Hand-over after the visit to a maker of frames for farm machines

They weld by robot and need a two-axis C-frame welding positioner with a lift. It holds a fixture frame at both ends, turns it about its own length and about a horizontal axis square to that, and raises it. Today a crane turns the frames over between welds. We expect to build 40 a year.

**Work**
- 1,000 kg with the fixture, its centre of mass up to 100 mm off the turning line.
- Work up to 1,300 mm long, swinging within a radius of 550 mm. New fixtures will be built to suit our machine.
- Turning line no higher than 850 mm for loading, and at least 1,700 mm when raised. Full lift within 30 s.
- A full turn both ways about the work's length. Half a turn both ways about the cross axis, which may wait until the work is raised. Half a turn of either within 5 s.
- Position repeats within ±0.3 mm at the ends of the work.
- Fixtures get hot and grow by about 1 mm.

**Safety and supply**
- People load under the raised frame. If the power or any part of the lift drive fails, it may drop 100 mm at most.
- Two-channel emergency stop.
- 500 A of weld current must return without passing through bearings or earth wires.
- 200 V three-phase, 7.3 kW for all drives. The control cabinet stands apart.

**Place**
- Without work, the machine must stay within 2.6 m width, 2.4 m depth and 3.5 m height in every position.
- Concrete floor, which may be drilled. The hall crane lifts 3 t.
- Weld spatter and grinding dust, two shifts.

The builder is an ordinary machine works with machining, sheet-metal, welding, grinding and assembly shops. Its router travels 1,250 mm, and longer milling is sent out. It has regular suppliers for castings, forgings, extrusions, mouldings, gears, heat treatment and coatings.

# The design

**What a tonne does at the end of a C**

1. **Load cases.** The work hangs 1,492 mm ahead of the post's centre. I estimate 460 kg for the carriage and 730 kg for the beam with its arms, so the lift carries (1,000 + 460 + 730) × 9.81 = 21.5 kN, centred about 1.15 m out. Work 100 mm off its line needs 1,000 × 9.81 × 0.1 = 981 N m on either turning axis. The hardest case is a caught fall, estimated at 71 kN.

2. **Post.** It is a square tube, 470 mm with a 12.7 mm wall. With the work at its highest, the payload's 14.6 kN m tilts the post by 0.00016 rad, which lowers the work by 0.24 mm. A 300 mm tube of the same wall would give 0.98 mm. The foot is bolted to a 32 mm floor plate with twelve M20 anchors, because the machine can't stand free.

3. **Heights.** The turning line travels from 750 to 1,950 mm. The turning C sweeps a radius of 1,176 mm, measured at its weld terminal. Full roll is therefore released from 600 mm of lift, where 174 mm remains above the floor.

**Lifting, and not dropping**

4. **Screw between the rails.** A screw beside the post, 300 mm off centre, would load the guides with another 21.5 × 0.3 = 6.5 kN m sideways. In the middle it adds none. Two size 45 rails with four runners, 460 mm apart in height, take 21.5 × (1.15 − 0.34) = 17.4 kN m, or 19 kN per runner. A caught fall brings 66 kN, and 7 kN sideways. Ball runners of 78 kN would leave 78 / (66 + 7) = 1.07, which is too thin a margin with people below. These are therefore roller guides with a static rating of 160 kN. Work 100 mm off its line adds 3.24 / 0.92 = 3.5 kN, which leaves 160 / 76.5 = 2.1.

5. **Ball screw, 50 × 10.** Lifting at 50 mm/s takes 1.1 kW. A self-locking trapezoidal screw at about 30 % efficiency would need 3.6 kW and push the drives to 8.9 kW. The ball screw needs 34 N m before losses. A 9.5 N m servo through 5:1 gives 47 N m at 1,500 rpm. The screw hangs from two taper roller bearings, so it works in tension, and its lower bearing floats. The servo's brake holds 100 N m at the screw.

6. **Separate catch.** A brake can't help when a coupling or nut breaks. A sprung bolt on the carriage therefore enters a sawtooth ladder of 20 mm pitch, which stands on a friction-spring buffer. A solenoid holds the bolt back only while the lift is driven. A wire encoder reads the carriage itself, and a 2 mm disagreement with the servo releases the bolt. The estimate is 41 mm of fall and 34 mm of braking. The bolt bears on 19 × 9 mm of wear plate, at 71,000 / 171 = 415 MPa.

**Turning the C**

7. **Geared slewing ring.** A reducer with a solid shaft on the roll axis would block the way for cables. The ring leaves room for a tube of 94 mm bore and carries the tilt, about 11 kN m. A 16.7 N m servo, a 101:1 reducer and 98:42 teeth give about 3,000 N m after losses, against 981 N m of imbalance. The rest accelerates the beam. The pinion then carries 1,290 N m, and its reducer is rated at 1,568 N m.

8. **Backlash.** The reducer's plate swings on a dowel and a push screw sets the mesh to 0.08 mm. At the outer faceplate that is 0.08 × 811 / 294 = 0.22 mm, or ±0.11 mm.

9. **Beam and arms.** The beam is a welded box, 430 × 108 mm. One iron casting, turned over, serves as both arms. That makes 80 castings a year from one pattern, where a welded arm would need its bosses, ribs and belt case built up each time. With the beam upright, the driven arm carries the whole payload: 9.81 × 0.624 = 6.1 kN m on four M16 screws, about 16 kN on each loaded one. With the work 100 mm further out, a caught fall makes that 16 × 724 / 624 × 71 / 21.5 = 61 kN before the arm's own weight; an M16 screw of class 8.8 has a proof load of 91 kN.

**Turning the work, and returning its current**

10. **One driven faceplate.** A second drive would bring the total to 9.1 kW and could fight the first through the fixture. The idle plate follows through the fixture. Its bearings float between wave washers, which lets hot fixtures grow.

11. **Belt and reducer.** An 8.6 N m servo on the 81:1 reducer alone gives about 560 N m. A 2:1 belt raises that to 1,070 N m. The reducer is rated at 1,078 N m.

12. **Weld return.** A brass slip ring and two brushes lead the current to cables in the beam. Both bearing rings sit on phenolic rings, with insulating bushes at their screws, so no current crosses a bearing as long as spatter doesn't bridge them. The screw heads are at the arm's potential, and behind a hub of 24 mm the driven faceplate's rim would run only 2 mm ahead of them. On each arm a phenolic cover therefore encloses the heads and the phenolic ring's edge, with a skirt 26 mm long. A hub of 28 mm leaves 3 mm between cover and faceplate.

13. **Cables and grease.** The arms' cables climb a closed chain, pass through the roll axis, where they twist, and run along the beam in conduits. Seven grease lines serve the runners, nut, ring race and teeth from one nipple. Bellows and slats keep spatter off the rails.

**Making 40 a year**

- Column, carriage and beam: plates are laser, plasma or flame cut, then welded. No tooling is needed. Seats are milled after stress relief, mostly 3 mm deep, so welding distortion is cut away.
- Rail bars: three lengths each, all within the router's travel.
- Arms: sand-cast grey iron, with 12 mm walls and draft from a middle parting.
- Bearing seats: turned or bored, with paired seats finished in one holding.
- Insulating rings and their covers: turned from phenolic laminate, then drilled.
- Pinion: 42CrMo4, hobbed and induction-hardened.
- Guards and covers: laser-cut sheet, folded or rolled where the shape needs it.
- Bought: servos, reducers, slewing ring, screw, rails, buffers, chain, bellows, brushes.

**Assembly and service**

1. Weld, relieve, mill and paint the column, carriage and beam.
2. Bolt the column to the floor plate and set it with jack and push screws.
3. Fit rails, switches, buffer and ladder.
4. Build screw, thrust bearings and catch into the carriage, then hang it on the runners. Fit the lift's gearbox, servo and end stops. Tighten the nut at the top of the stroke, where the screw centres it.
5. Fit roll drive and slewing ring, set the backlash, then fit the guards.
6. Fit housing, bellows and cable chain.
7. Bolt on the beam, then the arms, which are built on the bench, each with its insulating cover before its faceplate. Draw in the cables.

Hatches give access to the brushes and, with an angled coupling, to the faceplate drive's grease points. The motor box slides off sideways with its cables in place.

**Check against the brief**

- Payload 1,000 kg at 100 mm: met on the cross axis, with 3,000 against 981 N m, but not shown on the faceplate. The faceplate has only 9 % of rated torque to spare, on estimated losses, and acceleration uses the servo's peak. The losses must be measured: if less than 981 of the servo's 8.6 × 81 × 2 = 1,393 N m arrives, the belt needs a higher ratio.
- Work size: met; 1,470 mm between ledges, 639 mm swing radius.
- Heights: met; 750 and 1,950 mm.
- Lift time: met; 24 s plus ramps.
- Turning ranges: met; ±360° and, from 600 mm of lift, ±180°.
- Half turn in 5 s: 3.6 s and 2.6 s plus ramps; to be tested.
- Repeatability ±0.3 mm: to be tested. Backlash in the roll gears alone takes ±0.11 mm.
- Fixture growth: met by the floating bearings; their wave washers give 3 − 0.5 = 2.5 mm, against 1 mm.
- Drop of 100 mm: not met until slewing ring and reducer are confirmed for a catch; 75 mm estimated, to be tested.
- Two-channel stop: provided for in the cabinet and drivers; to be tested.
- Weld return of 500 A: terminals 600 A, brushes 2 × 400 = 800 A. Spatter would have to build up over 26 mm of skirt, where 1 mm between washer and bearing ring would do without the covers. Dust that creeps through the 0.5 mm gap behind the skirt has only the phenolic ring's 3 mm edge to bridge; to be tested over two-shift use, with the dust that enters the idle arm.
- Power: met; 2 + 3.5 + 1.8 = 7.3 kW.
- Space: met; 2.35 m swept width, 2.18 m depth with a fixture clamp swung out, 3.13 m highest point.
- Crane: estimated at 2,400 kg; to be weighed. Column and beam are lifted separately.
- Concrete floor: open. A caught fall pulls each of the four rear anchors with about 71 × (1.15 − 0.50) / 0.91 / 4 = 13 kN; the buyer must still tell us the slab's thickness and strength.
- Spatter and dust: rails, gears and arms are covered, but the motor box and the idle arm's cover have openings; to be tested over two-shift use.

Weak spots I accept or leave open:

- A caught fall loads each runner with about 66 kN, and with 7 kN sideways because the ladder stands 88 mm off centre, plus 3.5 kN if the work is off its line. Their static rating is 160 kN, but they need inspection afterwards. It also tilts the slewing ring with about 35 kN m, or 38 with such work, and can twist the faceplate's reducer with 981 × 71 / 21.5 = 3,240 N m, three times its rating. Both suppliers must confirm these loads. If ring or reducer isn't confirmed, a stronger one must take its place, since a softer buffer would lengthen a drop that is only estimated.
- Without a fixture, nothing holds the idle faceplate. It could turn under a fixture being set down and trap a hand, so an insulated pin must lock its ledge level for loading, and a switch must bar the faceplate drive until the pin is out. Safe loading is not met until then. Still to be worked out are a seat for the pin that holds 4,905 × 0.097 = 476 N m, when half the work comes down on one rest button, and a way for the switch's cable through connector, chain and beam into the idle arm.
- The long weldments must go out for milling.

The model below has neither this pin nor its switch. I won't release it for building before they are in and both suppliers have confirmed.

design.py (build123d, millimetres) builds the pieces and their assembly, and ends with product, the parts list, where each made piece names the folder of its shop programs. Its other words: bodies: what moves as one, the first standing still; joins: how the copies of a body hold; joints: a tree, each at 0 in the pose drawn; holds_by: the pair that keeps a setting, or hand, or load; stops: copies that meet at the end of a range; couples: gears, screws, belts and cables; springs: their two ends; cables: drawn only; order: each copy with the way it comes from, and how far; show: about six seconds of the product at work; stands: false if it is held, hung or bolted down; mounted: what a wall, door or bench holds; slings: cloth or cord fast to two bodies; carries: the load of its use; yearly: how many are made in a year; spec: the ratings, loads, sizes and flows of such a product; drives: what moves each axis; tools: tool points with their payload; unit: two parts of one bought reducer or screw; tolerances: datums, sizes and fits that matter, by piece. Part 1 of 6:

FILE: design.py
"""Two-axis C-frame lifting welding positioner, 1000 kg: lift along z, roll about x, faceplates about y."""

import math
from functools import cache

from build123d import *


# Stock
GUARD_T, COVER_T, LID_T = 1.9, 2.28, 3.04
PLATE_6, PLATE_10, PLATE_13, PLATE_16, PLATE_19 = 6.35, 9.53, 12.7, 15.88, 19.05
PLATE_25, PLATE_32, PLATE_38, PLATE_76 = 25.4, 31.75, 38.1, 76.2
GROUND_25 = 25
SEAT_STOCK = 3  # column, carriage and beam are welded and stress-relieved first; then their seats are cut so deep
BEND_R, RELIEF = 3, 3  # inside radius of all folds; the notch beside a short one
LEAD_IN = 1  # chamfer of bores and spigots
EDGE_BREAK = 0.5  # chamfer of the cut edges that a hand meets
PILOT_PLAY, SHAFT_PLAY = 0.06, 0.02  # off each spigot; in each keyed bore
DOWEL_GRIP = 0.03  # the hole that keeps a pin is reamed so far under size
DOWEL_PLAY, DOWEL_ZONE = 0.03, 0.02  # holes that slip over two pins are so far over size; the zone that their axes lie in
RUN_OUT_D = 20  # behind holes that are tapped or reamed after welding
SEAT_GRIP = 0.012  # k5 bearing seats stand so far over size
CUP_GRIP = 0.04  # P7 bores for taper roller cups lie so far under it
WIDE_PLAY = 0.2  # of the two milled pilots over 200
RUN = 0.05  # between the parts of a bought unit

# Metric threads
PITCH = {4: 0.7, 5: 0.8, 6: 1, 8: 1.25, 10: 1.5, 12: 1.75, 16: 2, 18: 1, 30: 3.5}
CLEAR = {4: 4.5, 5: 5.5, 6: 6.6, 8: 9, 10: 11, 12: 13.5, 16: 17.5}
CORE = {4: 3.3, 5: 4.2, 6: 5, 8: 6.8, 10: 8.5, 12: 10.2, 16: 14, 18: 17, 30: 26.5}
SINK = {8: 15, 10: 18, 12: 20}  # counterbores for ISO 4762 heads
CAP_HEAD = {4: (7, 3), 5: (8.5, 4), 6: (10, 5), 8: (13, 6), 10: (16, 8), 12: (18, 10), 16: (24, 14)}  # head, key
BUTTON_HEAD = {5: (9.5, 2.75, 3), 6: (10.5, 3.3, 4), 8: (14, 4.4, 5)}  # head, height, key
HEX_HEAD = {10: (16, 6.4), 12: (18, 7.5), 16: (24, 10)}  # across flats, height
NUT = {4: (7, 3.2), 10: (16, 8.4)}  # across flats, height
CLINCH = {5: (6.35, 8.73, 2)}  # shank, body, height
WASHER = {6: (6.4, 12, 1.6), 8: (8.4, 16, 1.6), 12: (13, 24, 2.5), 16: (17, 30, 3)}
PORT_D, PORT_PITCH, PORT_THREAD, NIPPLE_THREAD, PLUG_L = 8, 1, 11, 5.5, 8  # M8 x 1, for DIN 71412 nipples and DIN 906 plugs

# Axes
AXIS_Z = 750  # roll axis at the lowest lift
STROKE, OVERRUN = 1200, 10  # the buffers stand so far beyond each end
FACE_X = 1492  # faceplate axis
PAYLOAD, PAYLOAD_OFF = 1000, 100  # kg with the fixture, and how far off the faceplate axis


def mirrored(points, x=False, y=False):
    """The points, and their images across the middle lines."""
    return [(a * u, b * v) for u, v in points for a in ((1, -1) if x and u else (1,)) for b in ((1, -1) if y and v else (1,))]


def corners(u, v):
    return mirrored([(u, v)], x=True, y=True)


def polar(d, angles):
    return [(d / 2 * math.cos(math.radians(a)), d / 2 * math.sin(math.radians(a))) for a in angles]


def circle_of(d, count, start=0):
    return polar(d, [start + 360 * k / count for k in range(count)])


def moved(points, u=0, v=0):
    return [(a + u, b + v) for a, b in points]


# Floor plate and column foot, both about their common middle
BASE_X = 32
FLOOR_L, FLOOR_W, FLOOR_CORNER = 944, 1114, 12
ANCHOR_D = 22  # M20 chemical anchors
ANCHORS = mirrored([(439, 508), (171, 508), (439, 225)], x=True, y=True)
FOOT_L, FOOT_W, FOOT_CORNER = 738, 924, 5
FOOT_WINDOW, FOOT_WINDOW_R = 380, 30
FOOT_ROWS = (-342, -122, 12, 342)
FOOT_BOLTS = mirrored([(x, y) for x in FOOT_ROWS for y in (404, 292)], y=True)
JACK_SCREWS = mirrored([(x, 348) for x in FOOT_ROWS], y=True)
FOOT_TOP = PLATE_32 + PLATE_25
ADJUSTER_L, ADJUSTER_W, ADJUSTER_H = 76, 25.4, 38.1
ADJUSTER_SCREWS, ADJUSTER_SINK, PUSH_Z, PUSH_L = [(-24, 0), (24, 0)], 8, 15, 90
SIDE_GAP, END_GAP = 34, 50  # foot's edge to the middle of a block
ADJUSTERS = [(x, y, 0 if y < 0 else 180, SIDE_GAP) for x, y in corners(282, FOOT_W / 2 + SIDE_GAP)] + [(x, y, -90 if x < 0 else 90, END_GAP) for x, y in corners(FOOT_L / 2 + END_GAP, 333)]

# Column
COLUMN_W, COLUMN_R, COLUMN_TOP = 469.9, 19.05, 2870
COLUMN_WALL = 12.7
COLUMN_FACE = COLUMN_W / 2
COLUMN_L = COLUMN_TOP - PLATE_25 - FOOT_TOP
EYEBOLTS = mirrored([(172, 165)], y=True)
EYE = dict(outer=108, inner=60, collar=65, collar_h=22, height=109, thread=45)  # DIN 580 M30
TOP_EYE_HOLES = EYEBOLTS + mirrored([(0, 165), (-172, 165)], y=True)
TOP_SMALL_HOLES = mirrored(moved(corners(47, 47), v=165), y=True)
FOOT_GUSSET_X, FOOT_GUSSET_L, FOOT_GUSSET_H, FOOT_GUSSET_TOE, FOOT_GUSSET_TIP = 183, 213, 365, 72, 20
FOOT_GUSSET_HOLE, FOOT_GUSSET_HOLE_AT = 85, (77, 150)
CABLE_HOLE = 50
SIDE_CABLE_HOLES = [(-60, 430), (20, 430), (100, 430)]  # x, z
REAR_CABLE_HOLES = [(-20, 430), (50, 430), (120, 430)]  # y, z
FRONT_CABLE_HOLE = (88, 380)  # y, z
CLAMP_SCREWS, CLAMP_Y, CLAMP_WINDOW_Y, CLAMP_W, CLAMP_H, CLAMP_WINDOW_H = [(64, z) for z in (700, 1200, 1700, 2350)], (-8, 46), (10, 42), 20, 19, 15

# Lift guides: size 45 roller rails, M12 at 52.5 pitch, with square runner blocks
RAIL_Y, RAIL_BAR_W, RAIL_BAR_TOP = 180, 120, 2852
BAR_X, SEAT_T = COLUMN_FACE + PLATE_19, PLATE_19 - SEAT_STOCK
RAIL_X = COLUMN_FACE + SEAT_T
RAIL_SEAT_W, RAIL_SEAT_END, RAIL_SEAT_R = 50, 12, 10  # the rail is pushed against one wall of its seat
RAIL_BAR_ENDS = (FOOT_TOP, 1035, 1980, RAIL_BAR_TOP)  # each bar is welded on in three lengths, no longer than the router travels
RAIL_Z, RAIL_L, RAIL_PITCH, RAIL_COUNT = 410, 1880, 52.5, 36
RAIL_W, RAIL_H, RAIL_WAIST, RAIL_SINK = 45, 38, 33, 17
RAIL_HOLES = [(0, RAIL_Z + RAIL_L / 2 + (k - (RAIL_COUNT - 1) / 2) * RAIL_PITCH) for k in range(RAIL_COUNT)]
RUNNER_W, RUNNER_H, RUNNER_L, RUNNER_STEEL, RUNNER_GAP, RUNNER_DEEP = 86, 70, 139, 97, 9.5, 17
RUNNER_HOLES, RUNNER_Z = corners(30, 30), 230
RUNNER_PLATE_HOLES = moved(RUNNER_HOLES, v=RUNNER_Z) + moved(RUNNER_HOLES, v=-RUNNER_Z)
RUNNER_TOP = RAIL_X + RUNNER_H

# Carriage; its plates are drawn about the roll axis
CARRIAGE_FRONT, CARRIAGE_H, CARRIAGE_NEAR, CARRIAGE_FAR = 630, 670, -737, 350
CARRIAGE_NEAR_R, CARRIAGE_FAR_R = 20, 220
CARRIAGE_BACK = CARRIAGE_FRONT - PLATE_32
DECK_X, DECK_W, DECK_TOP = 447, 500, 1045
CHEEK_H = CARRIAGE_H - 2 * PLATE_13
RUNNER_PLATE_W, RUNNER_PLATE_T = 100, PLATE_25 - SEAT_STOCK
CHEEK_X = RUNNER_TOP + RUNNER_PLATE_T
CHEEK_WINDOW, CHEEK_WINDOW_AT = (100, 240), (520, 110)  # cable way
DUCT_D, DUCT_EXIT_X, DUCT_EXIT_D = 14, 388, 44  # a bore in each cheek takes the lines past the shield's edge
FENCE_W, FENCE_Z = 125, (720, 1020)  # keeps the cables off the guide housing
NUT_PLATE_Z, NUT_PLATE_T, NUT_PLATE_X, NUT_PLATE_NOSE_W, NUT_SEAT_W = 602, PLATE_76 - SEAT_STOCK, (270, 415), 244, 254
LINE_HOLE_D, LINE_HOLE_X, LINE_HOLE_Y = 13, 375, 148
NUT_PLATE_TOP = NUT_PLATE_Z + NUT_PLATE_T

# Lift screw, 50 x 10 with a DIN 69051 flanged nut, and its bearings
SCREW_HEIGHT = 88
SCREW_X = RAIL_X + SCREW_HEIGHT
SCREW_D, SCREW_LEAD, THREAD_FROM, THREAD_TO = 50, 10, 525, 1980
NUT_D, NUT_L, NUT_FLANGE_D, NUT_FLANGE_T, NUT_FLATS = 75, 93, 110, 16, 85
NUT_BORE = 78  # the nut finds its place on the screw at the top of the stroke, and is tightened there
NUT_BOLTS = polar(93, (45, 75, 105, 135, 225, 255, 285, 315))
BLOCK_W, BLOCK_BOSS_W, BLOCK_EAR, BLOCK_BOLT_Y, BLOCK_R = 194, 120, 40, 80, 10
THRUST_BLOCK_H, THRUST_BORE, THRUST_BOLTS_Z, THRUST_DOWEL_D = 101.6, 78, 34, 16
THRUST_TOP = THREAD_TO + THRUST_BLOCK_H
THRUST_BOLTS = moved(corners(BLOCK_BOLT_Y, THRUST_BOLTS_Z), v=THREAD_TO + THRUST_BLOCK_H / 2)
THRUST_DOWELS = mirrored([(BLOCK_BOLT_Y, THREAD_TO + THRUST_BLOCK_H / 2)], x=True)
THRUST_CAP_T, THRUST_CAP_SPIGOT, THRUST_CAP_ROOM, THRUST_CAP_LIP, THRUST_CAP_SCREWS = 13, 4, (80, 2), 56, circle_of(106, 4, 45)
THRUST_SEAL, SEAL_SLEEVE_L = (SCREW_D, 65, 8), 20  # DIN 3760: shaft, outside, width
FLOAT_BLOCK_Z, FLOAT_BEARING_Z, WAVE_H, WAVE_D = 481, 492, 3, (42, 51)
FLOAT_BLOCK_W, FLOAT_BOSS_W = 136, 72
FLOAT_BOLTS = mirrored([(56, FLOAT_BLOCK_Z + PLATE_38 / 2)], x=True)
BALL_BORE, BALL_OD, BALL_W, BALL_SHOULDER, BALL_SPLIT = 25, 52, 15, 31, 33.6  # 6205
OUTER_CLIP = (23.9, 30, 1.2, 1.3)  # DIN 471 25: groove, outside, thickness, groove's width
TAPER_ANGLE, TAPER_ROLLER = 28.8, 0.42
TAPER_40 = dict(bore=40, od=90, total=25.25, cone=23, cup=17, rollers=15)  # 31308, steep for thrust
SCREW_NUT = dict(d=40, pitch=1.5, od=58, h=18)
SCREW_END_D, SCREW_END_FROM, SCREW_END_TO = 30, 2122, 2162
COUPLING_Z, COUPLING_D, COUPLING_L, COUPLING_SET_Z = 2124, 80, 80, (16, 49)
GEARBOX_Z, GEARBOX_L, GEARBOX_D, GEARBOX_PILOT, GEARBOX_RATIO = 2220, 130, 115, 100, 5
GEARBOX_FLANGE, GEARBOX_FLANGE_T, GEARBOX_HEAD_T, GEARBOX_SEAT, GEARBOX_PASS = 120, 14, 35, 6, 86
BRACKET_BOLTS = mirrored([(BLOCK_BOLT_Y, GEARBOX_Z - PLATE_38 / 2)], x=True)
GEARBOX_SHAFT_D, GEARBOX_SHAFT_L, GEARBOX_BOLTS = 25, 55, circle_of(130, 4, 45)
PAD_W, DRIVE_PAD_Z, FLOAT_PAD_Z = 200, (1960, 2240), (460, 540)
KEY = {22: (6, 2.5), 25: (8, 3), 30: (8, 3), 35: (10, 3)}  # DIN 6885: width, height above the shaft

# Stops and sensors of the lift
STOP_LEG, STOP_H, STOP_WALL, STOP_BOLTS, BUFFER_OUT = 170, 125, 50, mirrored([(21, 80), (21, 145)], x=True), 85
BUFFER_D, BUFFER_H, BUFFER_STUD = 80, 40, 20
STOP_LOW = AXIS_Z - CHEEK_H / 2 - OVERRUN - BUFFER_H
STOP_HIGH = AXIS_Z + CHEEK_H / 2 + STROKE + OVERRUN + BUFFER_H
SWITCH_BLOCK, SWITCH_SCREWS, SWITCH_SINK, SWITCH_Y = (60, 40, 30), [(-22, 0), (22, 0)], 10, 20
SWITCH_Z = [NUT_PLATE_Z - OVERRUN / 2, NUT_PLATE_TOP + STROKE + OVERRUN / 2]  # the nut plate's edges trip them halfway to the buffers
SWITCH_HOLES = [hole for z in SWITCH_Z for hole in moved(SWITCH_SCREWS, SWITCH_Y, z)]
WIRE_AT, WIRE_CASE, WIRE_FLANGE, WIRE_SCREWS, WIRE_END_L, WIRE_STUD = (305, 85), (60, 60, 100), (90, 60, 6), [(-38, 0), (38, 0)], 20, 10

# Fall arrest: a sprung bolt under the nut plate catches in a sawtooth ladder, which stands on a friction spring
# 2.2 t that fall 41 mm are stopped in 34 mm more, with 71 kN.
ARREST_Y, LADDER_BACK, LADDER_ROOT, LADDER_TIP = -88, 236, 286, 296
LADDER_PITCH, FIRST_TOOTH_Z, TOOTH_LAND, TOOTH_RAMP, TOOTH_R = 20, 543, 2, 15.5, 1
LADDER_TEETH_Z = [FIRST_TOOTH_Z + k * LADDER_PITCH for k in range(STROKE // LADDER_PITCH + 3)]
DAMPER_X, DAMPER_D, DAMPER_L, DAMPER_STUD, DAMPER_STROKE = 290, 90, 350, 22, 40
RAM_D, RAM_OUT, RAM_IN, RAM_COLLAR = 60, 45, 40, (76, 15)
HEEL_Z, HEEL_H, HEEL_SLOPE = FOOT_TOP + DAMPER_L + RAM_OUT, 30, 34
LADDER_PIN_X, LADDER_PINS_Z, LADDER_PLAY = 254, (620, 990, 1360, 1720), 0.3
LADDER_PIN = dict(d=16, l=20, m=12, thread=18, head=24, head_h=11, key=8)  # ISO 7379
LADDER_GUIDE, LADDER_GUIDE_SCREWS, LADDER_GUIDE_SINK = (38.1, 64, 31.75), [(0, -21), (0, 21)], 9
LADDER_GUIDES = [(ARREST_Y + (LADDER_PIN["l"] + LADDER_GUIDE[0]) / 2, z) for z in LADDER_PINS_Z]
LADDER_GUIDE_HOLES = [hole for at in LADDER_GUIDES for hole in moved(LADDER_GUIDE_SCREWS, *at)]
ARREST_X, ARREST_L, ARREST_W, ARREST_H, ARREST_STROKE, ARREST_NOTCH = LADDER_TIP + 3, 62, 63.5, 50.8, 12, 28
ARREST_SCREWS = mirrored([(12, 22), (44, 22)], y=True)
BOLT_L, BOLT_W, BOLT_H, BOLT_R = 60, 25, 37.7, 6
SPRING = dict(wire=1.2, outer=11, active_coils=12, free_length=56, fitted_length=30)  # 49 N drawn back, 26 N thrown
SPRING_Z, SPRING_BORE = -10.5, 11.8
COIL_D, COIL_L, COIL_FLANGE_T, COIL_SCREWS = 50, 60, 5, moved(corners(25.5, 19), v=-ARREST_H / 2)
PLUNGER_ROD, PLUNGER_D, PLUNGER_Z, PLUNGER_STUD = 10, 22, (22, 52), 10

# Guide housing
HOUSING_Y, HOUSING_FRONT, HOUSING_TOP = 281, 441, 2812
HOUSING_BOTTOM, HOUSING_SLOT_Y, HOUSING_REAR_Y = 102, 198, 243
CAP_UNDER = HOUSING_TOP - LID_T
CAP_SIDE_SCREWS = mirrored([(322, 257)], y=True)
CAP_FRONT_SCREWS = mirrored([(421, 0), (421, 134), (421, 257)], y=True)
STRIP_W, STRIP_TOP, STRIP_SCREW_Z, STRIP_SCREWS = 476, 2850, 2835, (-38, 0, 38)
STRIP_HOLES = [(side * RAIL_Y + y, STRIP_SCREW_Z) for side in (-1, 1) for y in STRIP_SCREWS]
SIDE_LIP_X, SIDE_LIP_Y = (280, 390), 240
CLEAT_Y, CLEAT_H, CLEAT_SCREW_Y, CLEAT_Z = (228, 274), 40, 258, (500, 1200, 1900, 2600)
SHIELD_W, SHIELD_HEAD_W, SHIELD_HEAD_Z, SHIELD_EDGE, SHIELD_LIP_X, SHIELD_LIP_W = 316, 392, 2400, 20, 402, 546
SHIELD_ANGLE_W, SHIELD_ANGLE_X, SHIELD_ANGLE_H, SHIELD_SCREW_Y = 200, 365, 70, 70
SHIELD_FOOT_SCREW_X, SHIELD_SCREWS = 382, mirrored([(SHIELD_SCREW_Y, 116)], x=True)

# Bellows
BELLOWS_Y, BELLOWS_FRONT, BELLOWS_TOP, FOLD_PITCH, FOLD_DEPTH = 215, 531, 2762, 100, 15
BELLOWS_FRAME_T, BELLOWS_FOOT_X, FABRIC_T = 3, 594, 1
BELLOWS_BOTTOM = DECK_TOP + BELLOWS_FRAME_T
BELLOWS_FOOT_SCREWS = mirrored([(580, 190)], y=True)
SLAT_W, SLAT_H, SLAT_LEAN, SLAT_PITCH, SLAT_COUNT, SLAT_TOP, SLAT_T = 456, 100, 26, 41, 41, 2790, 0.8
SLAT_HEM, SLAT_STRAP_Y, SLAT_STRAP_W, SLAT_TAB = 5, 150, 50, 36
SHELF_Z, SHELF_W, SHELF_LEG, SHELF_DEEP = 2609, 360, 45, 62
SHELF_SCREWS, BELLOWS_TOP_SCREWS = mirrored([(140, 2582)], x=True), mirrored([(480, 110)], y=True)
SKIRT_Y, SKIRT_BOTTOM, SKIRT_FOLDS, SKIRT_FOLD_DEPTH, SKIRT_FABRIC = 240, 133, 22, 40, 4  # the lower bellows, folded up
SKIRT_TOP = AXIS_Z - CARRIAGE_H / 2 - BELLOWS_FRAME_T

# Cable chain and its trays
TRAY_X, TRAY_Y, TRAY_FLANGE_X, TRAY_LIP_X, TRAY_Z, TRAY_L = -12, -532, 57, 40, 654, 1053
TRAY_SCREW_X, TRAY_SCREW_PITCH = 40, 239
TRAY_SCREWS_Z = [TRAY_L / 2 + k * TRAY_SCREW_PITCH for k in range(-2, 3)]
TRAY_SCREWS = [(TRAY_SCREW_X, TRAY_Z + k * TRAY_L + z) for k in (0, 1) for z in TRAY_SCREWS_Z]
TRAY_LIP_HOLES = [(x, z) for x in (3, 30) for z in (62, TRAY_L - 62)]
CHAIN_Y, CHAIN_W, CHAIN_H, CHAIN_R, CHAIN_BEND_Z, CHAIN_WALL = -435, 170, 60, 188, 2080, 1.5
CHAIN_X = TRAY_X + CHAIN_H / 2 + CHAIN_R
CHAIN_FRONT = CHAIN_X + CHAIN_R + CHAIN_H / 2
CHAIN_END_L, CHAIN_END_WALL = 60, 6
CHAIN_PIN_D, CHAIN_EYE_T, COMB_PITCH, COMB_SLOT = 16, 3, 16, (6, 16)
CHAIN_SCREWS = mirrored([(70, CHAIN_END_L / 2)], x=True)
CHAIN_FIXED_Z, CHAIN_MOVING_Z = 686, 1105

# Chain bracket with its grease distributor
BRACKET_W, BRACKET_FRONT_Z, BRACKET_SIDE_Z, BRACKET_BACK_Z = 188, (1034, 1175), (1100, 1175), (1098, 1332)
BRACKET_SIDE_Y, BRACKET_R, BRACKET_SPACER, BRACKET_SPACER_L, BRACKET_SPACER_H = 85, 10, 38.1, 166, 25.4
BRACKET_BACK = CHAIN_FRONT + BRACKET_SPACER
BRACKET_SCREWS = [(y, z) for y in (-77, 0, 77) for z in (1047, 1073)]
BRACKET_SMALL_HOLES = [(-34, 1172), (0, 1164), (14, 1174), (52, 1174)]
GREASE_Z, GREASE_L, GREASE_PITCH, GREASE_OUTLETS, GREASE_T = 1282, 140, 15, 7, 16
GREASE_H, GREASE_VALVE_L = 22, 60
GREASE_SCREWS = mirrored([(62, GREASE_Z)], x=True)
GREASE_LANES = [(k - GREASE_OUTLETS // 2) * GREASE_PITCH for k in range(GREASE_OUTLETS)]
GREASE_OUTLET_OUT, GREASE_INLET_L = 10, 10
GREASE_HOLE, GREASE_HOLE_Z, GREASE_DROP, SLEW_GREASE = 7, 1208, 12, (-60, 140)  # the lines' way: behind the bracket, and into the slewing ring

# Roll drive
MODULE, RING_TEETH, PINION_TEETH, BACKLASH, PRESSURE_ANGLE, GEAR_W, ROOT_FILLET = 6, 98, 42, 0.08, 20, 45, 1.8
PINION_Y = -MODULE * (RING_TEETH + PINION_TEETH) / 2
SLEW_SEAT, SLEW_BORE, SLEW_RACE, SLEW_OD, SLEW_INNER_H, SLEW_SINK = 2, 376, 480, 572, 77, 22
SLEW_X, SLEW_OUTER_X, SLEW_BALL, SLEW_BALLS = CARRIAGE_FRONT - SLEW_SEAT, 648, 25, 48
SLEW_PILOT, SLEW_GAP, SLEW_THREAD = 474, 12, 30
SLEW_BOLTS = circle_of(412, 24, 7.5)
REDUCER_160 = dict(flange=280, flange_t=25, pilot=240, pilot_l=22, body=220, rear=79, out=200, out_l=25, bolts=circle_of(260, 16), out_m=12, out_bolts=circle_of(150, 8), out_pilot=80, recess=120, rear_bolts=circle_of(160, 6), m=10, shaft=35, ratio=101)
REDUCER_110 = dict(flange=244, flange_t=24, pilot=200, pilot_l=8, body=196, rear=81, out=170, out_l=11, bolts=circle_of(224, 12, 15), out_m=10, out_bolts=circle_of(140, 8, 22.5), out_pilot=60, recess=100, rear_bolts=circle_of(136, 6), m=8, shaft=22, ratio=81)
REDUCER_RECESS, REDUCER_BACK, REDUCER_THREAD, SPIGOT_L, OUT_SPIGOT_L = 12, 26, 24, 10, 6
SERVO_180 = dict(frame=180, length=250, flange_t=18, pilot=114.3, bolts=circle_of(200, 4, 45), m=12, shaft=35, shaft_l=79)
SERVO_130 = dict(frame=130, length=190, flange_t=12, pilot=110, bolts=circle_of(145, 4, 45), m=8, shaft=22, shaft_l=55)
SERVO_PILOT_L, PLUG_OUT, POWER_PLUG, ENCODER_PLUG = 4, 30, 80, 22  # plugs: from the motor's tail
ADAPTER_D, ADAPTER_T, ADAPTER_BORE, ADAPTER_SINK, ADAPTER_PORT_Z = 232, 30, 100, 12, 12
O_RING_CORD, O_RING_GROOVE, O_RING_DEEP = 3, 4, 2.5
MOTOR_O_RING, FACE_GROOVE_DEEP = 125, 2.4
PINION_BORE, PINION_SINK, REDUCER_WINDOW = 40, 14, 292
ROLL_SWITCH, SWITCH_D, SWITCH_L, SWITCH_GAP, FLAG_THREAD = (0, -264), 18, 70, 4, 24
ROLL_SWITCH_X = SLEW_OUTER_X - HEX_HEAD[16][1] - SWITCH_GAP  # it sees the head of the home flag, and not the ring's back
NOZZLE_AT, NOZZLE_D, NOZZLE_L, NOZZLE_HEAD = polar(MODULE * RING_TEETH, [140])[0], 6, 52, 14
LIMIT_TEETH, LIMIT_BACKLASH, LIMIT_MESH = 12, 1, 15 * 360 / PINION_TEETH  # the roll's limit switch is geared to the pinion
LIMIT_AT = moved(polar(MODULE * (PINION_TEETH + LIMIT_TEETH), [LIMIT_MESH]), PINION_Y)[0]
LIMIT_CASE_X, LIMIT_CASE_W, LIMIT_CASE_L, LIMIT_FLANGE_W, LIMIT_FLANGE_T, LIMIT_SCREW_SPAN = (-72, 16), 72, 110, 104, 6, 88
LIMIT_SCREWS = moved(circle_of(LIMIT_SCREW_SPAN, 2, LIMIT_MESH + 90), *LIMIT_AT)
LIMIT_SHAFT_D, LIMIT_SHAFT_L, LIMIT_FLAT, LIMIT_PASS, LIMIT_GEAR_W, LIMIT_HUB_D, LIMIT_HUB_L = 10, 96, 4, 14, 20, 30, 12
TUBE_D, TUBE_BORE, TUBE_FLANGE_D, TUBE_FLANGE_T, TUBE_BACK, TUBE_FRONT, TUBE_PASS = 110, 94, 150, 8, 36, 118, 116
TUBE_HOLE, TUBE_MOUTH = 112, 4
TUBE_SCREWS = circle_of(130, 4, 45)

# Reducer plate, guards and motor box
REDUCER_PLATE_Y, REDUCER_PLATE_L, REDUCER_PLATE_H, REDUCER_PLATE_R = -493, 424, 550, 20
RECESS_Y, RECESS_H, RECESS_R, RECESS_DEEP = (-712, -251), 564, 26, 3
REDUCER_X = CARRIAGE_FRONT - RECESS_DEEP
REDUCER_PLATE_FRONT = REDUCER_X + PLATE_19
GEAR_X = REDUCER_X + REDUCER_160["out_l"]
REDUCER_PLATE_BOLTS = moved(mirrored([(57, 246), (172, 246)], x=True, y=True), REDUCER_PLATE_Y)
REDUCER_PIVOT, *REDUCER_PLATE_SMALL = moved(corners(114, 250), REDUCER_PLATE_Y)
PIVOT_D, PIVOT_DEEP = 10, 18  # the plate swings on this dowel, and a push screw sets the backlash
MESH_BLOCK, MESH_BLOCK_AT, MESH_BLOCK_SCREWS, MESH_SCREW_L = (22.225, 64, 19.05), (-725, -230), [(0, -21), (0, 21)], 50
REDUCER_PLATE_EYE = (-439, 214)
RING_GUARD_R, RING_GUARD_W, RING_TAB_R, RING_TAB_W, RING_TAB_ANGLES = 310, 79, 327, 24, (0, 60, 120, -60, -120)
RING_TAB_SCREWS = polar(2 * RING_TAB_R, RING_TAB_ANGLES)
GEAR_GUARD_Z, GEAR_GUARD_Y, GEAR_GUARD_R, GEAR_GUARD_W, GEAR_GUARD_ARC = 178, (-574, -258), 58, 56, 292
RING_GUARD_GAP = math.degrees(math.asin((GEAR_GUARD_Z + 1) / RING_GUARD_R))
GEAR_TAB_L, GEAR_TAB_H, GEAR_TAB_R, GEAR_TAB_SLOT, GEAR_TAB_Y = 58, 28, 8, 30, (-481, -318)
GEAR_TAB_SCREWS = mirrored([(y, GEAR_GUARD_Z + GEAR_TAB_H / 2) for y in GEAR_TAB_Y], y=True)
BOX_NEAR, BOX_FAR, BOX_REAR, BOX_CHAMFER, BOX_TOP, BOX_BOTTOM = -734, -321, 148, 140, 1033, 593
BOX_OPEN_X, BOX_FLANGE, BOX_SCREW_Y, BOX_SCREW_OFF = 250, 30, (-690, -530, -370), 19
BOX_FOLD_X = CARRIAGE_BACK - 10
BOX_SCREWS = [(y, z) for z in (BOX_TOP + BOX_SCREW_OFF, BOX_BOTTOM - BOX_SCREW_OFF) for y in BOX_SCREW_Y]
BOX_SLOT_AT, BOX_SLOT = (452, -446), (204, 92)
BOX_GAP_X, BOX_GAP_Y, LID_TRIM_L = 376, -440, 60  # the slot is open to the far side, so the box slides off servo and cables
WING_NEAR_X, WING_FAR_X, WING_STEP_Y, WING_END_Y = 543, 420, -295, -253

# Roll flange and beam
FLANGE_D, FLANGE_CIRCLE, FLANGE_STEP = 690, 544, 11.25
BEAM_BACK, BEAM_T, BEAM_H, BEAM_L = 738, 108, 430, 2268
BEAM_FRONT, FLANGE_X, WEB_H = BEAM_BACK + BEAM_T, BEAM_BACK - GROUND_25, BEAM_H - 2 * PLATE_16
FLANGE_OUTER_BOLTS = polar(FLANGE_CIRCLE, [top + k * FLANGE_STEP for top in (90, 270) for k in (-2, 0, 1, 2)])
FLANGE_DOWELS, FLANGE_DOWEL_D = polar(FLANGE_CIRCLE, (90 - FLANGE_STEP, 270 - FLANGE_STEP)), 10
FLANGE_SLOT_L = 2  # the lower dowel stands in a slot that points at the upper one
FLANGE_INNER_BOLTS = polar(FLANGE_CIRCLE, [side + k * FLANGE_STEP for side in (0, 180) for k in range(-3, 4)])
GUSSET_Y, GUSSET_L, GUSSET_H, GUSSET_TOE, GUSSET_TIP, GUSSET_HOLE, GUSSET_HOLE_AT = 151, 95, 88, 24, 22, 28, (38, 33)
GUSSET_SCREW_Z, GUSSET_SINK = 64, 9
GUSSET_SCREWS = corners(GUSSET_Y, BEAM_H / 2 + GUSSET_SCREW_Z)
BEAM_COVER_L, BEAM_COVER_H, BEAM_COVER_R = 710, 420, 5
BEAM_COVER_SCREWS = mirrored([(330, 177), (330, 59), (111, 177)], x=True, y=True)
PANEL_Y, VENT_D, VENTS = (364, 842), 4.5, corners(359.5, 142) + corners(846, 142)  # the vents are those of the welded beam
BEAM_WINDOW, BEAM_WINDOW_R, DIAPHRAGM_Y = (610, 330), 30, (390, 800)
CONDUIT_D, CONDUIT_BORE, CONDUIT_Y, CONDUIT_L = 63, 57, 370, 450
END_CAP_H, END_CAP_CHAMFER, END_CAP_HOLES, END_CAP_HOLE = 72, 6, [(0, 29), (0, -29), (47, 0), (-47, 0)], 5
ARM_PAD_L, ARM_PAD_H, ARM_PAD_T = 284, 76.2, 22  # all four are milled in one plane on the welded beam

# Arm, about the faceplate axis: x forward, y outward from the bearing ring's seat
SEAT_Y = 866
ROOT = BEAM_FRONT + ARM_PAD_T - FACE_X
ARM_W, ARM_R, ARM_WALL, DRAFT, CAST_STOCK = BEAM_L / 2 - SEAT_Y, 194, 12, 1.1, 5.5
ROOT_FLANGE_T, ROOT_INNER, ROOT_R, ROOT_SEAT, ROOT_SPOT = 35, -11, 25, 29, 28
ROOT_BOLTS, ROOT_DOWELS, ROOT_DOWEL_D = mirrored([(22, 171), (213, 171)], y=True), mirrored([(59, 171)], y=True), 12
ROOT_GROOVE_Y, ROOT_GROOVE_W, ROOT_GROOVE_DEEP = 136, 55, 5
ROOT_CABLE_Y, ROOT_CABLE_D = 144, 70
FRAME_Y, CASE_Y, CASE_R, CASE_ROOT_Z, CASE_Z, CASE_KNEE = 244, 88, 176, 186, 120, -262
RIB_Y, NECK_Z, NECK_R, NECK_BLEND, NECK_STEP, CAST_FILLET = 108, 83, 165, 70, -225, 5
CAST_ROUND, CASE_KNEE_R, PAD_R, PAD_FILLET, PAD_STOCK, PRINT_L = 4, 400, 5, 3, 4, 50
CASE_INSIDE, MOTOR_WELL_Y = 102, 8
NECK_POCKET_X, NECK_POCKET, NECK_POCKET_DEEP, NECK_POCKET_R = -190, (36, 116), 10, 10
NECK_POCKET_HOLES = mirrored([(NECK_POCKET_X, 35)], y=True)  # M6: they hold the casting down while it is milled
POCKET_BOSS, POCKET_BOSS_D, POCKET_BOSS_H = (-446, 181), 35, 8
WALL_BOSSES, WALL_BOSS_D, WALL_BOSS_Y = mirrored([(-217, 154), (-166, 154)], y=True), 26, 89
NOSE_PAD_X, NOSE_PAD_Y, NOSE_PAD_Z, NOSE_NOTCH = 190, (92, 172), 72, (16, 50, 8)
MARK_PAD_X, MARK_PAD_Y, MARK_PAD_Z, MARK_HOLES = 172, (14, 36), 24, 14
NAME_PAD_X, NAME_PAD_Y, NAME_PAD_Z = (-42, 42), (20, 94), 170
HATCH_Y, HATCH_X, HATCH_W, HATCH_NOSE_W, HATCH_Z, HATCH_RIM = 174, (-228, -39, 59), 130, 78, 192, 22
HATCH_SCREWS = moved(mirrored([(-217, 54), (47, 28)], y=True), v=HATCH_Y)
COVER_R, COVER_X, COVER_CORNER, COVER_DEEP, COVER_PLAY = 149, -574, 25, 6, 1.5
COVER_SEAT = ARM_W - COVER_DEEP
COVER_SCREWS = mirrored([(-548, 135), (-284, 135), (-17, 135), (135, 0)], y=True)
COVER_NOTCH_X, COVER_NOTCH_Z, COVER_NOTCH_W = -504, 50, 50
OPENING_X, OPENING_R = -547, CASE_Z - ARM_WALL
RING_D, RING_T, RING_PILOT, RING_SCREWS = 336, 16, 260, circle_of(310, 12)
RING_PILOT_L = GROUND_25 - RING_T
RING_SEAT_L = 25
INSULATOR_T, INSULATOR_BORE = 3, 254  # keeps the weld current out of the bearings and the earth cores
SCREW_BUSH = dict(bore=8.2, d=10.8, l=9, flange=17, flange_t=2)
RING_SINK = SCREW_BUSH["flange_t"] + WASHER[8][2]
RING_COVER_D, RING_COVER_BORE, RING_COVER_OUT, RING_COVER_PLAY = 344, 284, 27, 0.5  # keeps spatter off the screw heads and the insulator's edge
RING_COVER_SCREWS, RING_COVER_SINK = circle_of(310, 4, 45), (12, 5)
LUG_X, LUG_SCREWS, LUG_BAR, LUG_SLOT, LUG_OUT, LUG_IN = -448, [(0, 26), (0, -26)], (8, 30), (14, 36), 48, 40
LUG_BASE = (28, 66, 8)

# Faceplate drive, along the axis from the ring's seat
SEAL_GRIP = 0.4  # the rubber jacket stands so far over size
HUB_SEAL, INPUT_SEAL = (REDUCER_110["out"], REDUCER_110["pilot"], 12), (BALL_BORE, 42, 7)  # DIN 3760: shaft, outside, width
HUB_O_RING, REDUCER_O_RING = 157, 206
HUB_T, HUB_SINK, HUB_DOWELS, HUB_DOWEL_D, HUB_DOWEL_DEEP = 28, 11, [(-48, 0), (48, 0)], 10, 18  # so thick that the faceplate clears the insulating cover
HUB_BACK = RING_PILOT_L - REDUCER_110["out_l"]
HUB_FRONT = HUB_BACK - HUB_T
INPUT_SEAT = RING_PILOT_L + REDUCER_110["rear"]
INPUT_FLANGE_D, INPUT_FLANGE_T, INPUT_NOSE_D, INPUT_NOSE = 160, 14, 80, 213
INPUT_PORT_Z = INPUT_SEAT + INPUT_FLANGE_T / 2
INPUT_BEARINGS, INPUT_SHAFT_ENDS, INPUT_KEYS, KEY_L, KEY_DEEP = (110, 190), (39, 258), (60, 238), 32, 3.5
KEY_FLOOR = REDUCER_110["shaft"] / 2 - KEY_DEEP
CLIP_GROOVE_D, CLIP_GROOVE_W, CLIP_BORE, CLIP_T = 55, 2.15, 46, 2  # DIN 472, 52 x 2
BELT_PITCH, BELT_W, MOTOR_TEETH, INPUT_TEETH, BELT_SPAN = 5, 25, 36, 72, 326.24  # HTD 5M, 185 teeth
BELT_LAND, BELT_BACK, GROOVE_DEEP, GROOVE_W = 0.57, 1.17, 2.16, 3.1
PULLEY_Z, PULLEY_HUB_D, PULLEY_HUB_L, PULLEY_FACE, PULLEY_FLANGE = 217, 46, 11, 27, 1.5
MOTOR_SEAT, MOTOR_PLATE, MOTOR_PLATE_SCREWS, MOTOR_PLATE_SLOT = 205, (140, 206), corners(50, 90), 19
MOTOR_X, MOTOR_BOSS_W, MOTOR_BOSS_Z, MOTOR_SEAT_Z = -BELT_SPAN, 26, 76, 105
MOTOR_BOSSES = moved(MOTOR_PLATE_SCREWS, MOTOR_X)

# Idle spindle and weld return
IDLE_D, IDLE_END, IDLE_BORE = 150, 120, 98
IDLE_BALL, IDLE_WAVE_D = dict(bore=60, split=76, od=110, w=22, ball=15.9, balls=10), (99, 109)  # 6212; the outer rings slide against wave washers as the fixture grows
SPINDLE_NUT = dict(d=60, pitch=2, od=80, h=16)
SPINDLE_SHOULDER_D = 72
SPINDLE_THREAD, SPINDLE_STEP_D, SPINDLE_SEAT_D, SPINDLE_END, SPINDLE_BORE = (114, 140), 56, 50, 198, 20
SLIP_Z, SLIP_D, SLIP_W, SLIP_GRIP = 156, 110, 40, 0.06
BRUSH_PLATE_D, BRUSH_PLATE_BORE, BRUSH_PLATE_SCREWS = 236, 90, circle_of(130, 4, 45)
BRUSH, HOLDER_W, HOLDER_R, HOLDER_SCREWS = (40, 32, 40), 52, (60, 106), [(-35, 86), (35, 86)]
BRUSH_Z = SLIP_Z + SLIP_W / 2 - IDLE_END - PLATE_13

# Faceplates and fixture ledges
DISC_D, DISC_BORE, DISC_SINK, DISC_DOWEL_DEEP = 300, 30, 11, 14
DISC_SCREWS = [(x, y) for x in (-27, 0, 27) for y in (-40, 40)]
DISC_MARK_HOLES = [(-25, 131), (25, 131)]  # for the mastering gauge, like those on the arm's nose
SPACER_D, SPACER_T = 270, 50
LEDGE_L, LEDGE_W, LEDGE_H, LEDGE_TOP = 336, 50.8, 25.4, -50
LEDGE_MID = LEDGE_TOP - LEDGE_H / 2
LEDGE_SCREWS, LEDGE_SINK = mirrored([(72, LEDGE_MID), (120, LEDGE_MID)], x=True), 7
LEDGE_DOWELS, LEDGE_DOWEL_D, LEDGE_REST_X = mirrored([(48, LEDGE_MID)], x=True), 10, 97
BUSH_D, BUSH_BORE, BUSH_L, BUSH_GRIP = 30, 20, 20, 0.025  # DIN 179
REST_D, REST_H, REST_SHANK, REST_L, REST_GRIP = 16, 5, 8, 10, 0.015  # DIN 6321
REST_SINK = 17  # the buttons lie flush, so the fixture bears on the forks too, and the swing bolts don't bend the ledge
SWING_X, SWING_EYE_D, SWING_EYE_W, SWING_L, SWING_PIN_D, SWING_NUT_Z, FORK_W, FORK_X = 153, 25, 14, 80, 12, 54, 14.4, 133
SWING_RANGE = [-42, 222]
SWING_PINS = mirrored([(SWING_X, LEDGE_MID)], x=True)

# Connector box on the column's back
JUNCTION_Y, JUNCTION_W, JUNCTION_Z, JUNCTION_H, JUNCTION_DEEP, JUNCTION_FLANGE = 50, 250, 430, 240, 90, 28
JUNCTION_SCREWS = corners(JUNCTION_W / 2 + 17, 90)
SOCKETS, SOCKET_CUT, SOCKET_SCREWS = [(-70, 0), (0, 0)], (35, 112), corners(16, 65)  # 24 B housing
SOCKET_W, SOCKET_L, SOCKET_H = 43, 140, 28
SOCKET_HOLES = [hole for at in SOCKETS for hole in moved(SOCKET_SCREWS, *at)]
JUNCTION_LUG, BATTERY_AT, BATTERY_SCREWS = (70, 0), (0, -95), [(-40, 0), (40, 0)]
EARTH_AT, EARTH_LUG_T, EARTH_LUG_L = (120, 522), 1, 24  # y, z
GROMMET_T, GROMMET_LIP = 2, 4

LOW, HIGH = (Align.CENTER, Align.CENTER, Align.MIN), (Align.CENTER, Align.CENTER, Align.MAX)


# Features that many pieces share


def span(u0, u1, v0, v1, radius=0, mode=Mode.ADD):
    """A rectangle between two pairs of sizes."""
    with Locations(((u0 + u1) / 2, (v0 + v1) / 2)):
        if radius:
            RectangleRounded(abs(u1 - u0), abs(v1 - v0), radius, mode=mode)
        else:
            Rectangle(abs(u1 - u0), abs(v1 - v0), mode=mode)


def brick(x0, x1, y0, y1, z0, z1, mode=Mode.ADD):
    with Locations(((x0 + x1) / 2, (y0 + y1) / 2, (z0 + z1) / 2)):
        Box(abs(x1 - x0), abs(y1 - y0), abs(z1 - z0), mode=mode)


def through(d, points):
    with Locations(*points):
        Hole(d / 2)


def tapped_through(m, points):
    through(m, points)


def blind(d, depth, points, face):
    """Holes that enter a face, which is a plane with its normal outward."""
    with Locations(*[face.location * Location(p) for p in points]):
        Cylinder(d / 2, depth, align=HIGH, mode=Mode.SUBTRACT)


def tapped(m, depth, points, face):
    """Blind threads, drilled two pitches deeper."""
    blind(m, depth, points, face)
    blind(CORE[m], depth + 2 * PITCH[m], points, face)


def counterbored(m, depth, points, face):
    through(CLEAR[m], points)
    blind(SINK[m], depth, points, face)


def port(depth, points, face):
    """Grease passages, tapped at their mouths."""
    blind(PORT_D, PORT_THREAD, points, face)
    blind(PORT_D - PORT_PITCH, depth, points, face)


def face_groove(bore, face):
    """The groove for an O-ring of this bore."""
    with BuildSketch(face) as groove:
        Circle((bore + O_RING_CORD + O_RING_GROOVE) / 2)
        Circle((bore + O_RING_CORD - O_RING_GROOVE) / 2, mode=Mode.SUBTRACT)
    extrude(groove.sketch, amount=-FACE_GROOVE_DEEP, mode=Mode.SUBTRACT)


def top(z):
    return Plane.XY.offset(z)


def bottom(z):
    """A face that looks down; its y runs backward."""
    return Plane((0, 0, z), x_dir=(1, 0, 0), z_dir=(0, 0, -1))


def front(x):
    """A face that looks along +x: y, z."""
    return Plane((x, 0, 0), x_dir=(0, 1, 0), z_dir=(1, 0, 0))


def rear(x):
    """A face that looks along -x: -y, z."""
    return Plane((x, 0, 0), x_dir=(0, -1, 0), z_dir=(-1, 0, 0))


def near(y):
    """A face that looks along -y: x, z."""
    return Plane((0, y, 0), x_dir=(1, 0, 0), z_dir=(0, -1, 0))


def far(y):
    """A face that looks along +y: x, -z."""
    return Plane((0, y, 0), x_dir=(1, 0, 0), z_dir=(0, 1, 0))


def flipped(points):
    return [(u, -v) for u, v in points]


def backward(points):
    return [(-u, v) for u, v in points]


def eased(points):
    """An outline whose points (r, z, c) have their corners chamfered by c."""
    out = []
    for before, here, after in zip(points[-1:] + points[:-1], points, points[1:] + points[:1]):
        if len(here) == 2:
            out.append(here)
            continue
        for other in (before, after):
            part = here[2] / math.dist(here[:2], other[:2])
            out.append((here[0] + (other[0] - here[0]) * part, here[1] + (other[1] - here[1]) * part))
    return out


def outline(points, plane=Plane.XY):
    with BuildSketch(plane) as shape:
        with BuildLine():
            Polyline(*eased(points), close=True)
        make_face()
    return shape.sketch


def turned(profile, mode=Mode.ADD):
    revolve(outline(profile, Plane.XZ), axis=Axis.Z, mode=mode)


def lead_in(d, face, points=((0, 0),)):
    """The chamfer at a bore's mouth."""
    with Locations(*[face.location * Location(p) for p in points]):
        Cone(d / 2 - LEAD_IN, d / 2 + LEAD_IN, 2 * LEAD_IN, align=HIGH, mode=Mode.SUBTRACT)


def break_edges(plate, underside=False):
    """Chamfers a plate's outline on its top, or on both faces."""
    under, *_, upper = plate.faces().sort_by(Axis.Z)
    chamfer([edge for face in ((upper, under) if underside else (upper,)) for edge in face.outer_wire().edges()], EDGE_BREAK)


def folded(points, t, plane=Plane.XY, radius=BEND_R):
    """The section of a sheet whose middle runs through the points."""
    with BuildSketch(plane) as section:
        with BuildLine():
            FilletPolyline(*points, radius=radius + t / 2)
        trace(line_width=t)
    return section.sketch


def gear_outline(teeth, z=0, backlash=BACKLASH):
    """Involute spur teeth; one points along x."""
    pitch_r = MODULE * teeth / 2
    base_r, root_r, tip_r = pitch_r * math.cos(math.radians(PRESSURE_ANGLE)), pitch_r - 1.25 * MODULE, pitch_r + MODULE
    involute = lambda r: math.tan(math.acos(base_r / r)) - math.acos(base_r / r) if r > base_r else 0
    half = lambda r: (math.pi * MODULE - backlash) / (4 * pitch_r) + involute(pitch_r) - involute(r)
    point = lambda r, a: (r * math.cos(a), r * math.sin(a))
    step = 2 * math.pi / teeth
    flank_r = root_r + ROOT_FILLET
    foot = half(flank_r) + ROOT_FILLET / root_r
    with BuildLine() as tooth:
        for side in (-1, 1):
            ThreePointArc(point(root_r, side * foot), point(root_r + 0.3 * ROOT_FILLET, side * (foot - 0.66 * ROOT_FILLET / root_r)), point(flank_r, side * half(flank_r)))
            for radii in ((flank_r, flank_r + 0.3 * MODULE, pitch_r - 0.3 * MODULE), (pitch_r - 0.3 * MODULE, pitch_r + 0.3 * MODULE, tip_r)):
                ThreePointArc(*[point(r, side * half(r)) for r in radii])
        ThreePointArc(*[point(tip_r, side * half(tip_r)) for side in (-1, 0, 1)])
        ThreePointArc(point(root_r, foot), point(root_r, step / 2), point(root_r, step - foot))
    return Pos(0, 0, z) * Face(Wire([edge.rotate(Axis.Z, 360 * k / teeth) for k in range(teeth) for edge in tooth.edges()]))


# Base and column

STOP_HOLES = moved(flipped(STOP_BOLTS), v=STOP_LOW) + moved(STOP_BOLTS, v=STOP_HIGH)
RAIL_BAR_HOLES = RAIL_HOLES + STOP_HOLES

@cache
def make_floor_plate():
    with BuildPart() as plate:
        with BuildSketch():
            RectangleRounded(FLOOR_L, FLOOR_W, FLOOR_CORNER)
        extrude(amount=PLATE_32)
        break_edges(plate, underside=True)
        through(ANCHOR_D, ANCHORS)
        tapped_through(16, FOOT_BOLTS)
        tapped_through(10, [(x + u, y) if turn % 180 == 0 else (x, y + u) for x, y, turn, _ in ADJUSTERS for u, _ in ADJUSTER_SCREWS])
    return plate.part


@cache
def make_adjuster():
    with BuildPart() as block:
        Box(ADJUSTER_L, ADJUSTER_W, ADJUSTER_H, align=LOW)
        counterbored(10, ADJUSTER_SINK, ADJUSTER_SCREWS, top(ADJUSTER_H))
        blind(12, ADJUSTER_W, [(0, PUSH_Z)], near(-ADJUSTER_W / 2))  # M12
    return block.part


@cache
def make_foot():
    with BuildPart() as plate:
        with BuildSketch():
            RectangleRounded(FOOT_L, FOOT_W, FOOT_CORNER)
            with Locations((-BASE_X, 0)):
                RectangleRounded(FOOT_WINDOW, FOOT_WINDOW, FOOT_WINDOW_R, mode=Mode.SUBTRACT)
        extrude(amount=PLATE_25)
        break_edges(plate)
        through(CLEAR[16], FOOT_BOLTS)
        tapped_through(16, JACK_SCREWS + [(DAMPER_X - BASE_X, ARREST_Y)])
        tapped_through(6, moved(mirrored([(SHIELD_FOOT_SCREW_X, SHIELD_SCREW_Y)], y=True) + moved(WIRE_SCREWS, *WIRE_AT), -BASE_X))
    return plate.part


@cache
def make_column():
    with BuildPart() as column:
        with BuildSketch():
            RectangleRounded(COLUMN_W, COLUMN_W, COLUMN_R)
            RectangleRounded(COLUMN_W - 2 * COLUMN_WALL, COLUMN_W - 2 * COLUMN_WALL, COLUMN_R - COLUMN_WALL, mode=Mode.SUBTRACT)
        extrude(amount=COLUMN_L)
        for d, points, face in (
            (6, TRAY_SCREWS, near(-COLUMN_FACE)),  # M6
            (CABLE_HOLE, SIDE_CABLE_HOLES, near(-COLUMN_FACE)),
            (6, moved(JUNCTION_SCREWS, -JUNCTION_Y, JUNCTION_Z), rear(-COLUMN_FACE)),  # M6
            (6, backward([EARTH_AT]), rear(-COLUMN_FACE)),  # M6, left bare
            (CABLE_HOLE, backward(REAR_CABLE_HOLES), rear(-COLUMN_FACE)),
            (RUN_OUT_D, moved(RAIL_BAR_HOLES, -RAIL_Y) + moved(RAIL_BAR_HOLES, RAIL_Y) + THRUST_BOLTS + THRUST_DOWELS + BRACKET_BOLTS + FLOAT_BOLTS, front(COLUMN_FACE)),
            (5, SWITCH_HOLES, front(COLUMN_FACE)),  # M5
            (6, CLAMP_SCREWS, front(COLUMN_FACE)),  # M6
            (8, LADDER_GUIDE_HOLES, front(COLUMN_FACE)),  # M8
            (CABLE_HOLE, [FRONT_CABLE_HOLE], front(COLUMN_FACE)),
        ):
            blind(d, COLUMN_WALL, moved(points, v=-FOOT_TOP), face)
    return column.part


@cache
def make_top_plate():
    with BuildPart() as plate:
        with BuildSketch():
            RectangleRounded(COLUMN_W, COLUMN_W, COLUMN_R)
        extrude(amount=PLATE_25)
        tapped_through(30, TOP_EYE_HOLES)
        chamfer(plate.edges().group_by(Axis.Z)[-1], EDGE_BREAK)
        tapped_through(6, TOP_SMALL_HOLES)
    return plate.part


def gusset(length, height, toe, tip, hole, hole_at):
    with BuildPart() as plate:
        with BuildSketch():
            Polygon((0, 0), (length, 0), (length, toe), (tip, height), (0, height), align=None)
        extrude(amount=PLATE_16)
        through(hole, [hole_at])
    return plate.part


@cache
def make_foot_gusset():
    with BuildPart() as plate:
        add(gusset(FOOT_GUSSET_L, FOOT_GUSSET_H, FOOT_GUSSET_TOE, FOOT_GUSSET_TIP, FOOT_GUSSET_HOLE, FOOT_GUSSET_HOLE_AT))
        break_edges(plate, underside=True)
    return plate.part


def rail_seat(z0, z1):
    with BuildSketch(top(PLATE_19)) as seat:
        span(-RAIL_W / 2, RAIL_SEAT_W - RAIL_W / 2, max(z0, RAIL_Z) - RAIL_SEAT_END, min(z1, RAIL_Z + RAIL_L) + RAIL_SEAT_END, RAIL_SEAT_R)
    return seat.sketch


def rail_bar(z0, z1):
    """Its y is the height above the floor."""
    with BuildPart() as bar:
        brick(-RAIL_BAR_W / 2, RAIL_BAR_W / 2, z0, z1, 0, PLATE_19)
        extrude(rail_seat(z0, z1), amount=-SEAT_STOCK, mode=Mode.SUBTRACT)
        tapped_through(12, RAIL_HOLES)
        tapped_through(16, STOP_HOLES)
        tapped(8, 12, [(y, STRIP_SCREW_Z) for y in STRIP_SCREWS], top(PLATE_19))
    return bar.part


@cache
def make_lower_rail_bar():
    return rail_bar(*RAIL_BAR_ENDS[:2])


@cache
def make_rail_bar():
    return rail_bar(*RAIL_BAR_ENDS[1:3])


@cache
def make_upper_rail_bar():
    return rail_bar(*RAIL_BAR_ENDS[2:])


@cache
def make_drive_pad():
    """Its y is the height above the floor."""
    with BuildPart() as pad:
        brick(-PAD_W / 2, PAD_W / 2, *DRIVE_PAD_Z, 0, SEAT_T)
        tapped_through(12, THRUST_BOLTS + BRACKET_BOLTS)
        through(THRUST_DOWEL_D - DOWEL_GRIP, THRUST_DOWELS)
    return pad.part


@cache
def make_float_pad():
    """Its y is the height above the floor."""
    with BuildPart() as pad:
        brick(-FLOAT_BLOCK_W / 2, FLOAT_BLOCK_W / 2, *FLOAT_PAD_Z, 0, SEAT_T)
        tapped_through(12, FLOAT_BOLTS)
    return pad.part


@cache
def make_cleat():
    with BuildPart() as cleat:
        brick(CLEAT_Y[0] - CLEAT_SCREW_Y, CLEAT_Y[1] - CLEAT_SCREW_Y, -CLEAT_H / 2, CLEAT_H / 2, 0, PLATE_10)
        tapped_through(6, [(0, 0)])
    return cleat.part


def stop_side(stock=0):
    with BuildSketch() as side:
        span(0, STOP_LEG, -stock, STOP_WALL)
        span(0, STOP_WALL, -stock, STOP_H)
        fillet(side.vertices().sort_by_distance((STOP_WALL, STOP_WALL, 0))[0], BLOCK_R)
    return side.sketch


@cache
def make_stop():
    """A knee that carries a buffer on its face y = 0."""
    with BuildPart() as knee:
        extrude(front(-PLATE_76 / 2) * stop_side(), amount=PLATE_76, dir=(1, 0, 0))
        through(CLEAR[16], STOP_BOLTS)
        tapped(12, BUFFER_STUD + 4, [(0, BUFFER_OUT)], near(0))
    return knee.part


# Fall arrest


@cache
def make_ladder():
    """Its x runs forward from the column's middle, its y is the height above the floor."""
    toe = DAMPER_X + RAM_D / 2
    heel = [(LADDER_BACK, HEEL_Z), (toe, HEEL_Z), (toe, HEEL_Z + HEEL_H), (LADDER_ROOT, HEEL_Z + HEEL_H + HEEL_SLOPE)]
    tooth = [(LADDER_ROOT, -TOOTH_LAND - TOOTH_RAMP), (LADDER_TIP, -TOOTH_LAND), (LADDER_TIP, 0), (LADDER_ROOT, 0)]
    teeth = [point for z in LADDER_TEETH_Z for point in moved(tooth, v=z)]
    with BuildPart() as ladder:
        with BuildSketch() as side:
            Polygon(*heel, *teeth[:-1], (LADDER_BACK, LADDER_TEETH_Z[-1]), align=None)
            fillet([v for v in side.vertices() if round(v.X) == LADDER_ROOT and round(v.Y, 1) in LADDER_TEETH_Z], TOOTH_R)
            with Locations(*[(LADDER_PIN_X, z + DAMPER_STROKE / 2) for z in LADDER_PINS_Z]):
                SlotCenterToCenter(DAMPER_STROKE, LADDER_PIN["d"] + LADDER_PLAY, rotation=90, mode=Mode.SUBTRACT)
        extrude(amount=PLATE_19)
    return ladder.part


@cache
def make_ladder_guide():
    width, _, height = LADDER_GUIDE
    with BuildPart() as block:
        Box(*LADDER_GUIDE, align=LOW)
        counterbored(8, LADDER_GUIDE_SINK, LADDER_GUIDE_SCREWS, top(height))
        tapped(LADDER_PIN["m"], LADDER_PIN["thread"] + 4, [(0, LADDER_PIN_X - COLUMN_FACE)], rear(-width / 2))
    return block.part


@cache
def make_arrest_guide():
    """A channel that the nut plate closes, at z = 0."""
    with BuildPart() as guide:
        brick(0, ARREST_L, -ARREST_W / 2, ARREST_W / 2, -ARREST_H, 0)
        brick(0, ARREST_L, -BOLT_W / 2 - RUN, BOLT_W / 2 + RUN, -BOLT_H - 2 * RUN, 0, Mode.SUBTRACT)
        through(CLEAR[8], ARREST_SCREWS)
        tapped(5, 9, COIL_SCREWS, front(ARREST_L))
    return guide.part


def bolt_relief():
    """What is cut from the bolt's nose: a ramp like the teeth's, on which it rides up the ladder."""
    deep, tip = LADDER_TIP - LADDER_ROOT, TOOTH_LAND - BOLT_H - RUN
    with BuildSketch(near(0)) as relief:
        Polygon((-deep, tip - TOOTH_RAMP), (deep, tip + TOOTH_RAMP), (deep, deep), (-deep, deep), align=None)
        fillet(relief.vertices(), BOLT_R)
    return relief.sketch


@cache
def make_arrest_bolt():
    """As it lies in its guide."""
    with BuildPart() as bolt:
        brick(0, BOLT_L, -BOLT_W / 2, BOLT_W / 2, -BOLT_H - RUN, -RUN)
        extrude(bolt_relief(), amount=BOLT_W, both=True, mode=Mode.SUBTRACT)
        blind(SPRING_BORE, SPRING["fitted_length"] + BOLT_L - ARREST_L, [(0, SPRING_Z)], front(BOLT_L))
        tapped(6, PLUNGER_STUD + 2, [(0, -ARREST_H / 2)], front(BOLT_L))
    return bolt.part


@cache
def make_arrest_spring():
    return ring(SPRING["outer"] - 2 * SPRING["wire"], SPRING["outer"], 0, SPRING["fitted_length"])
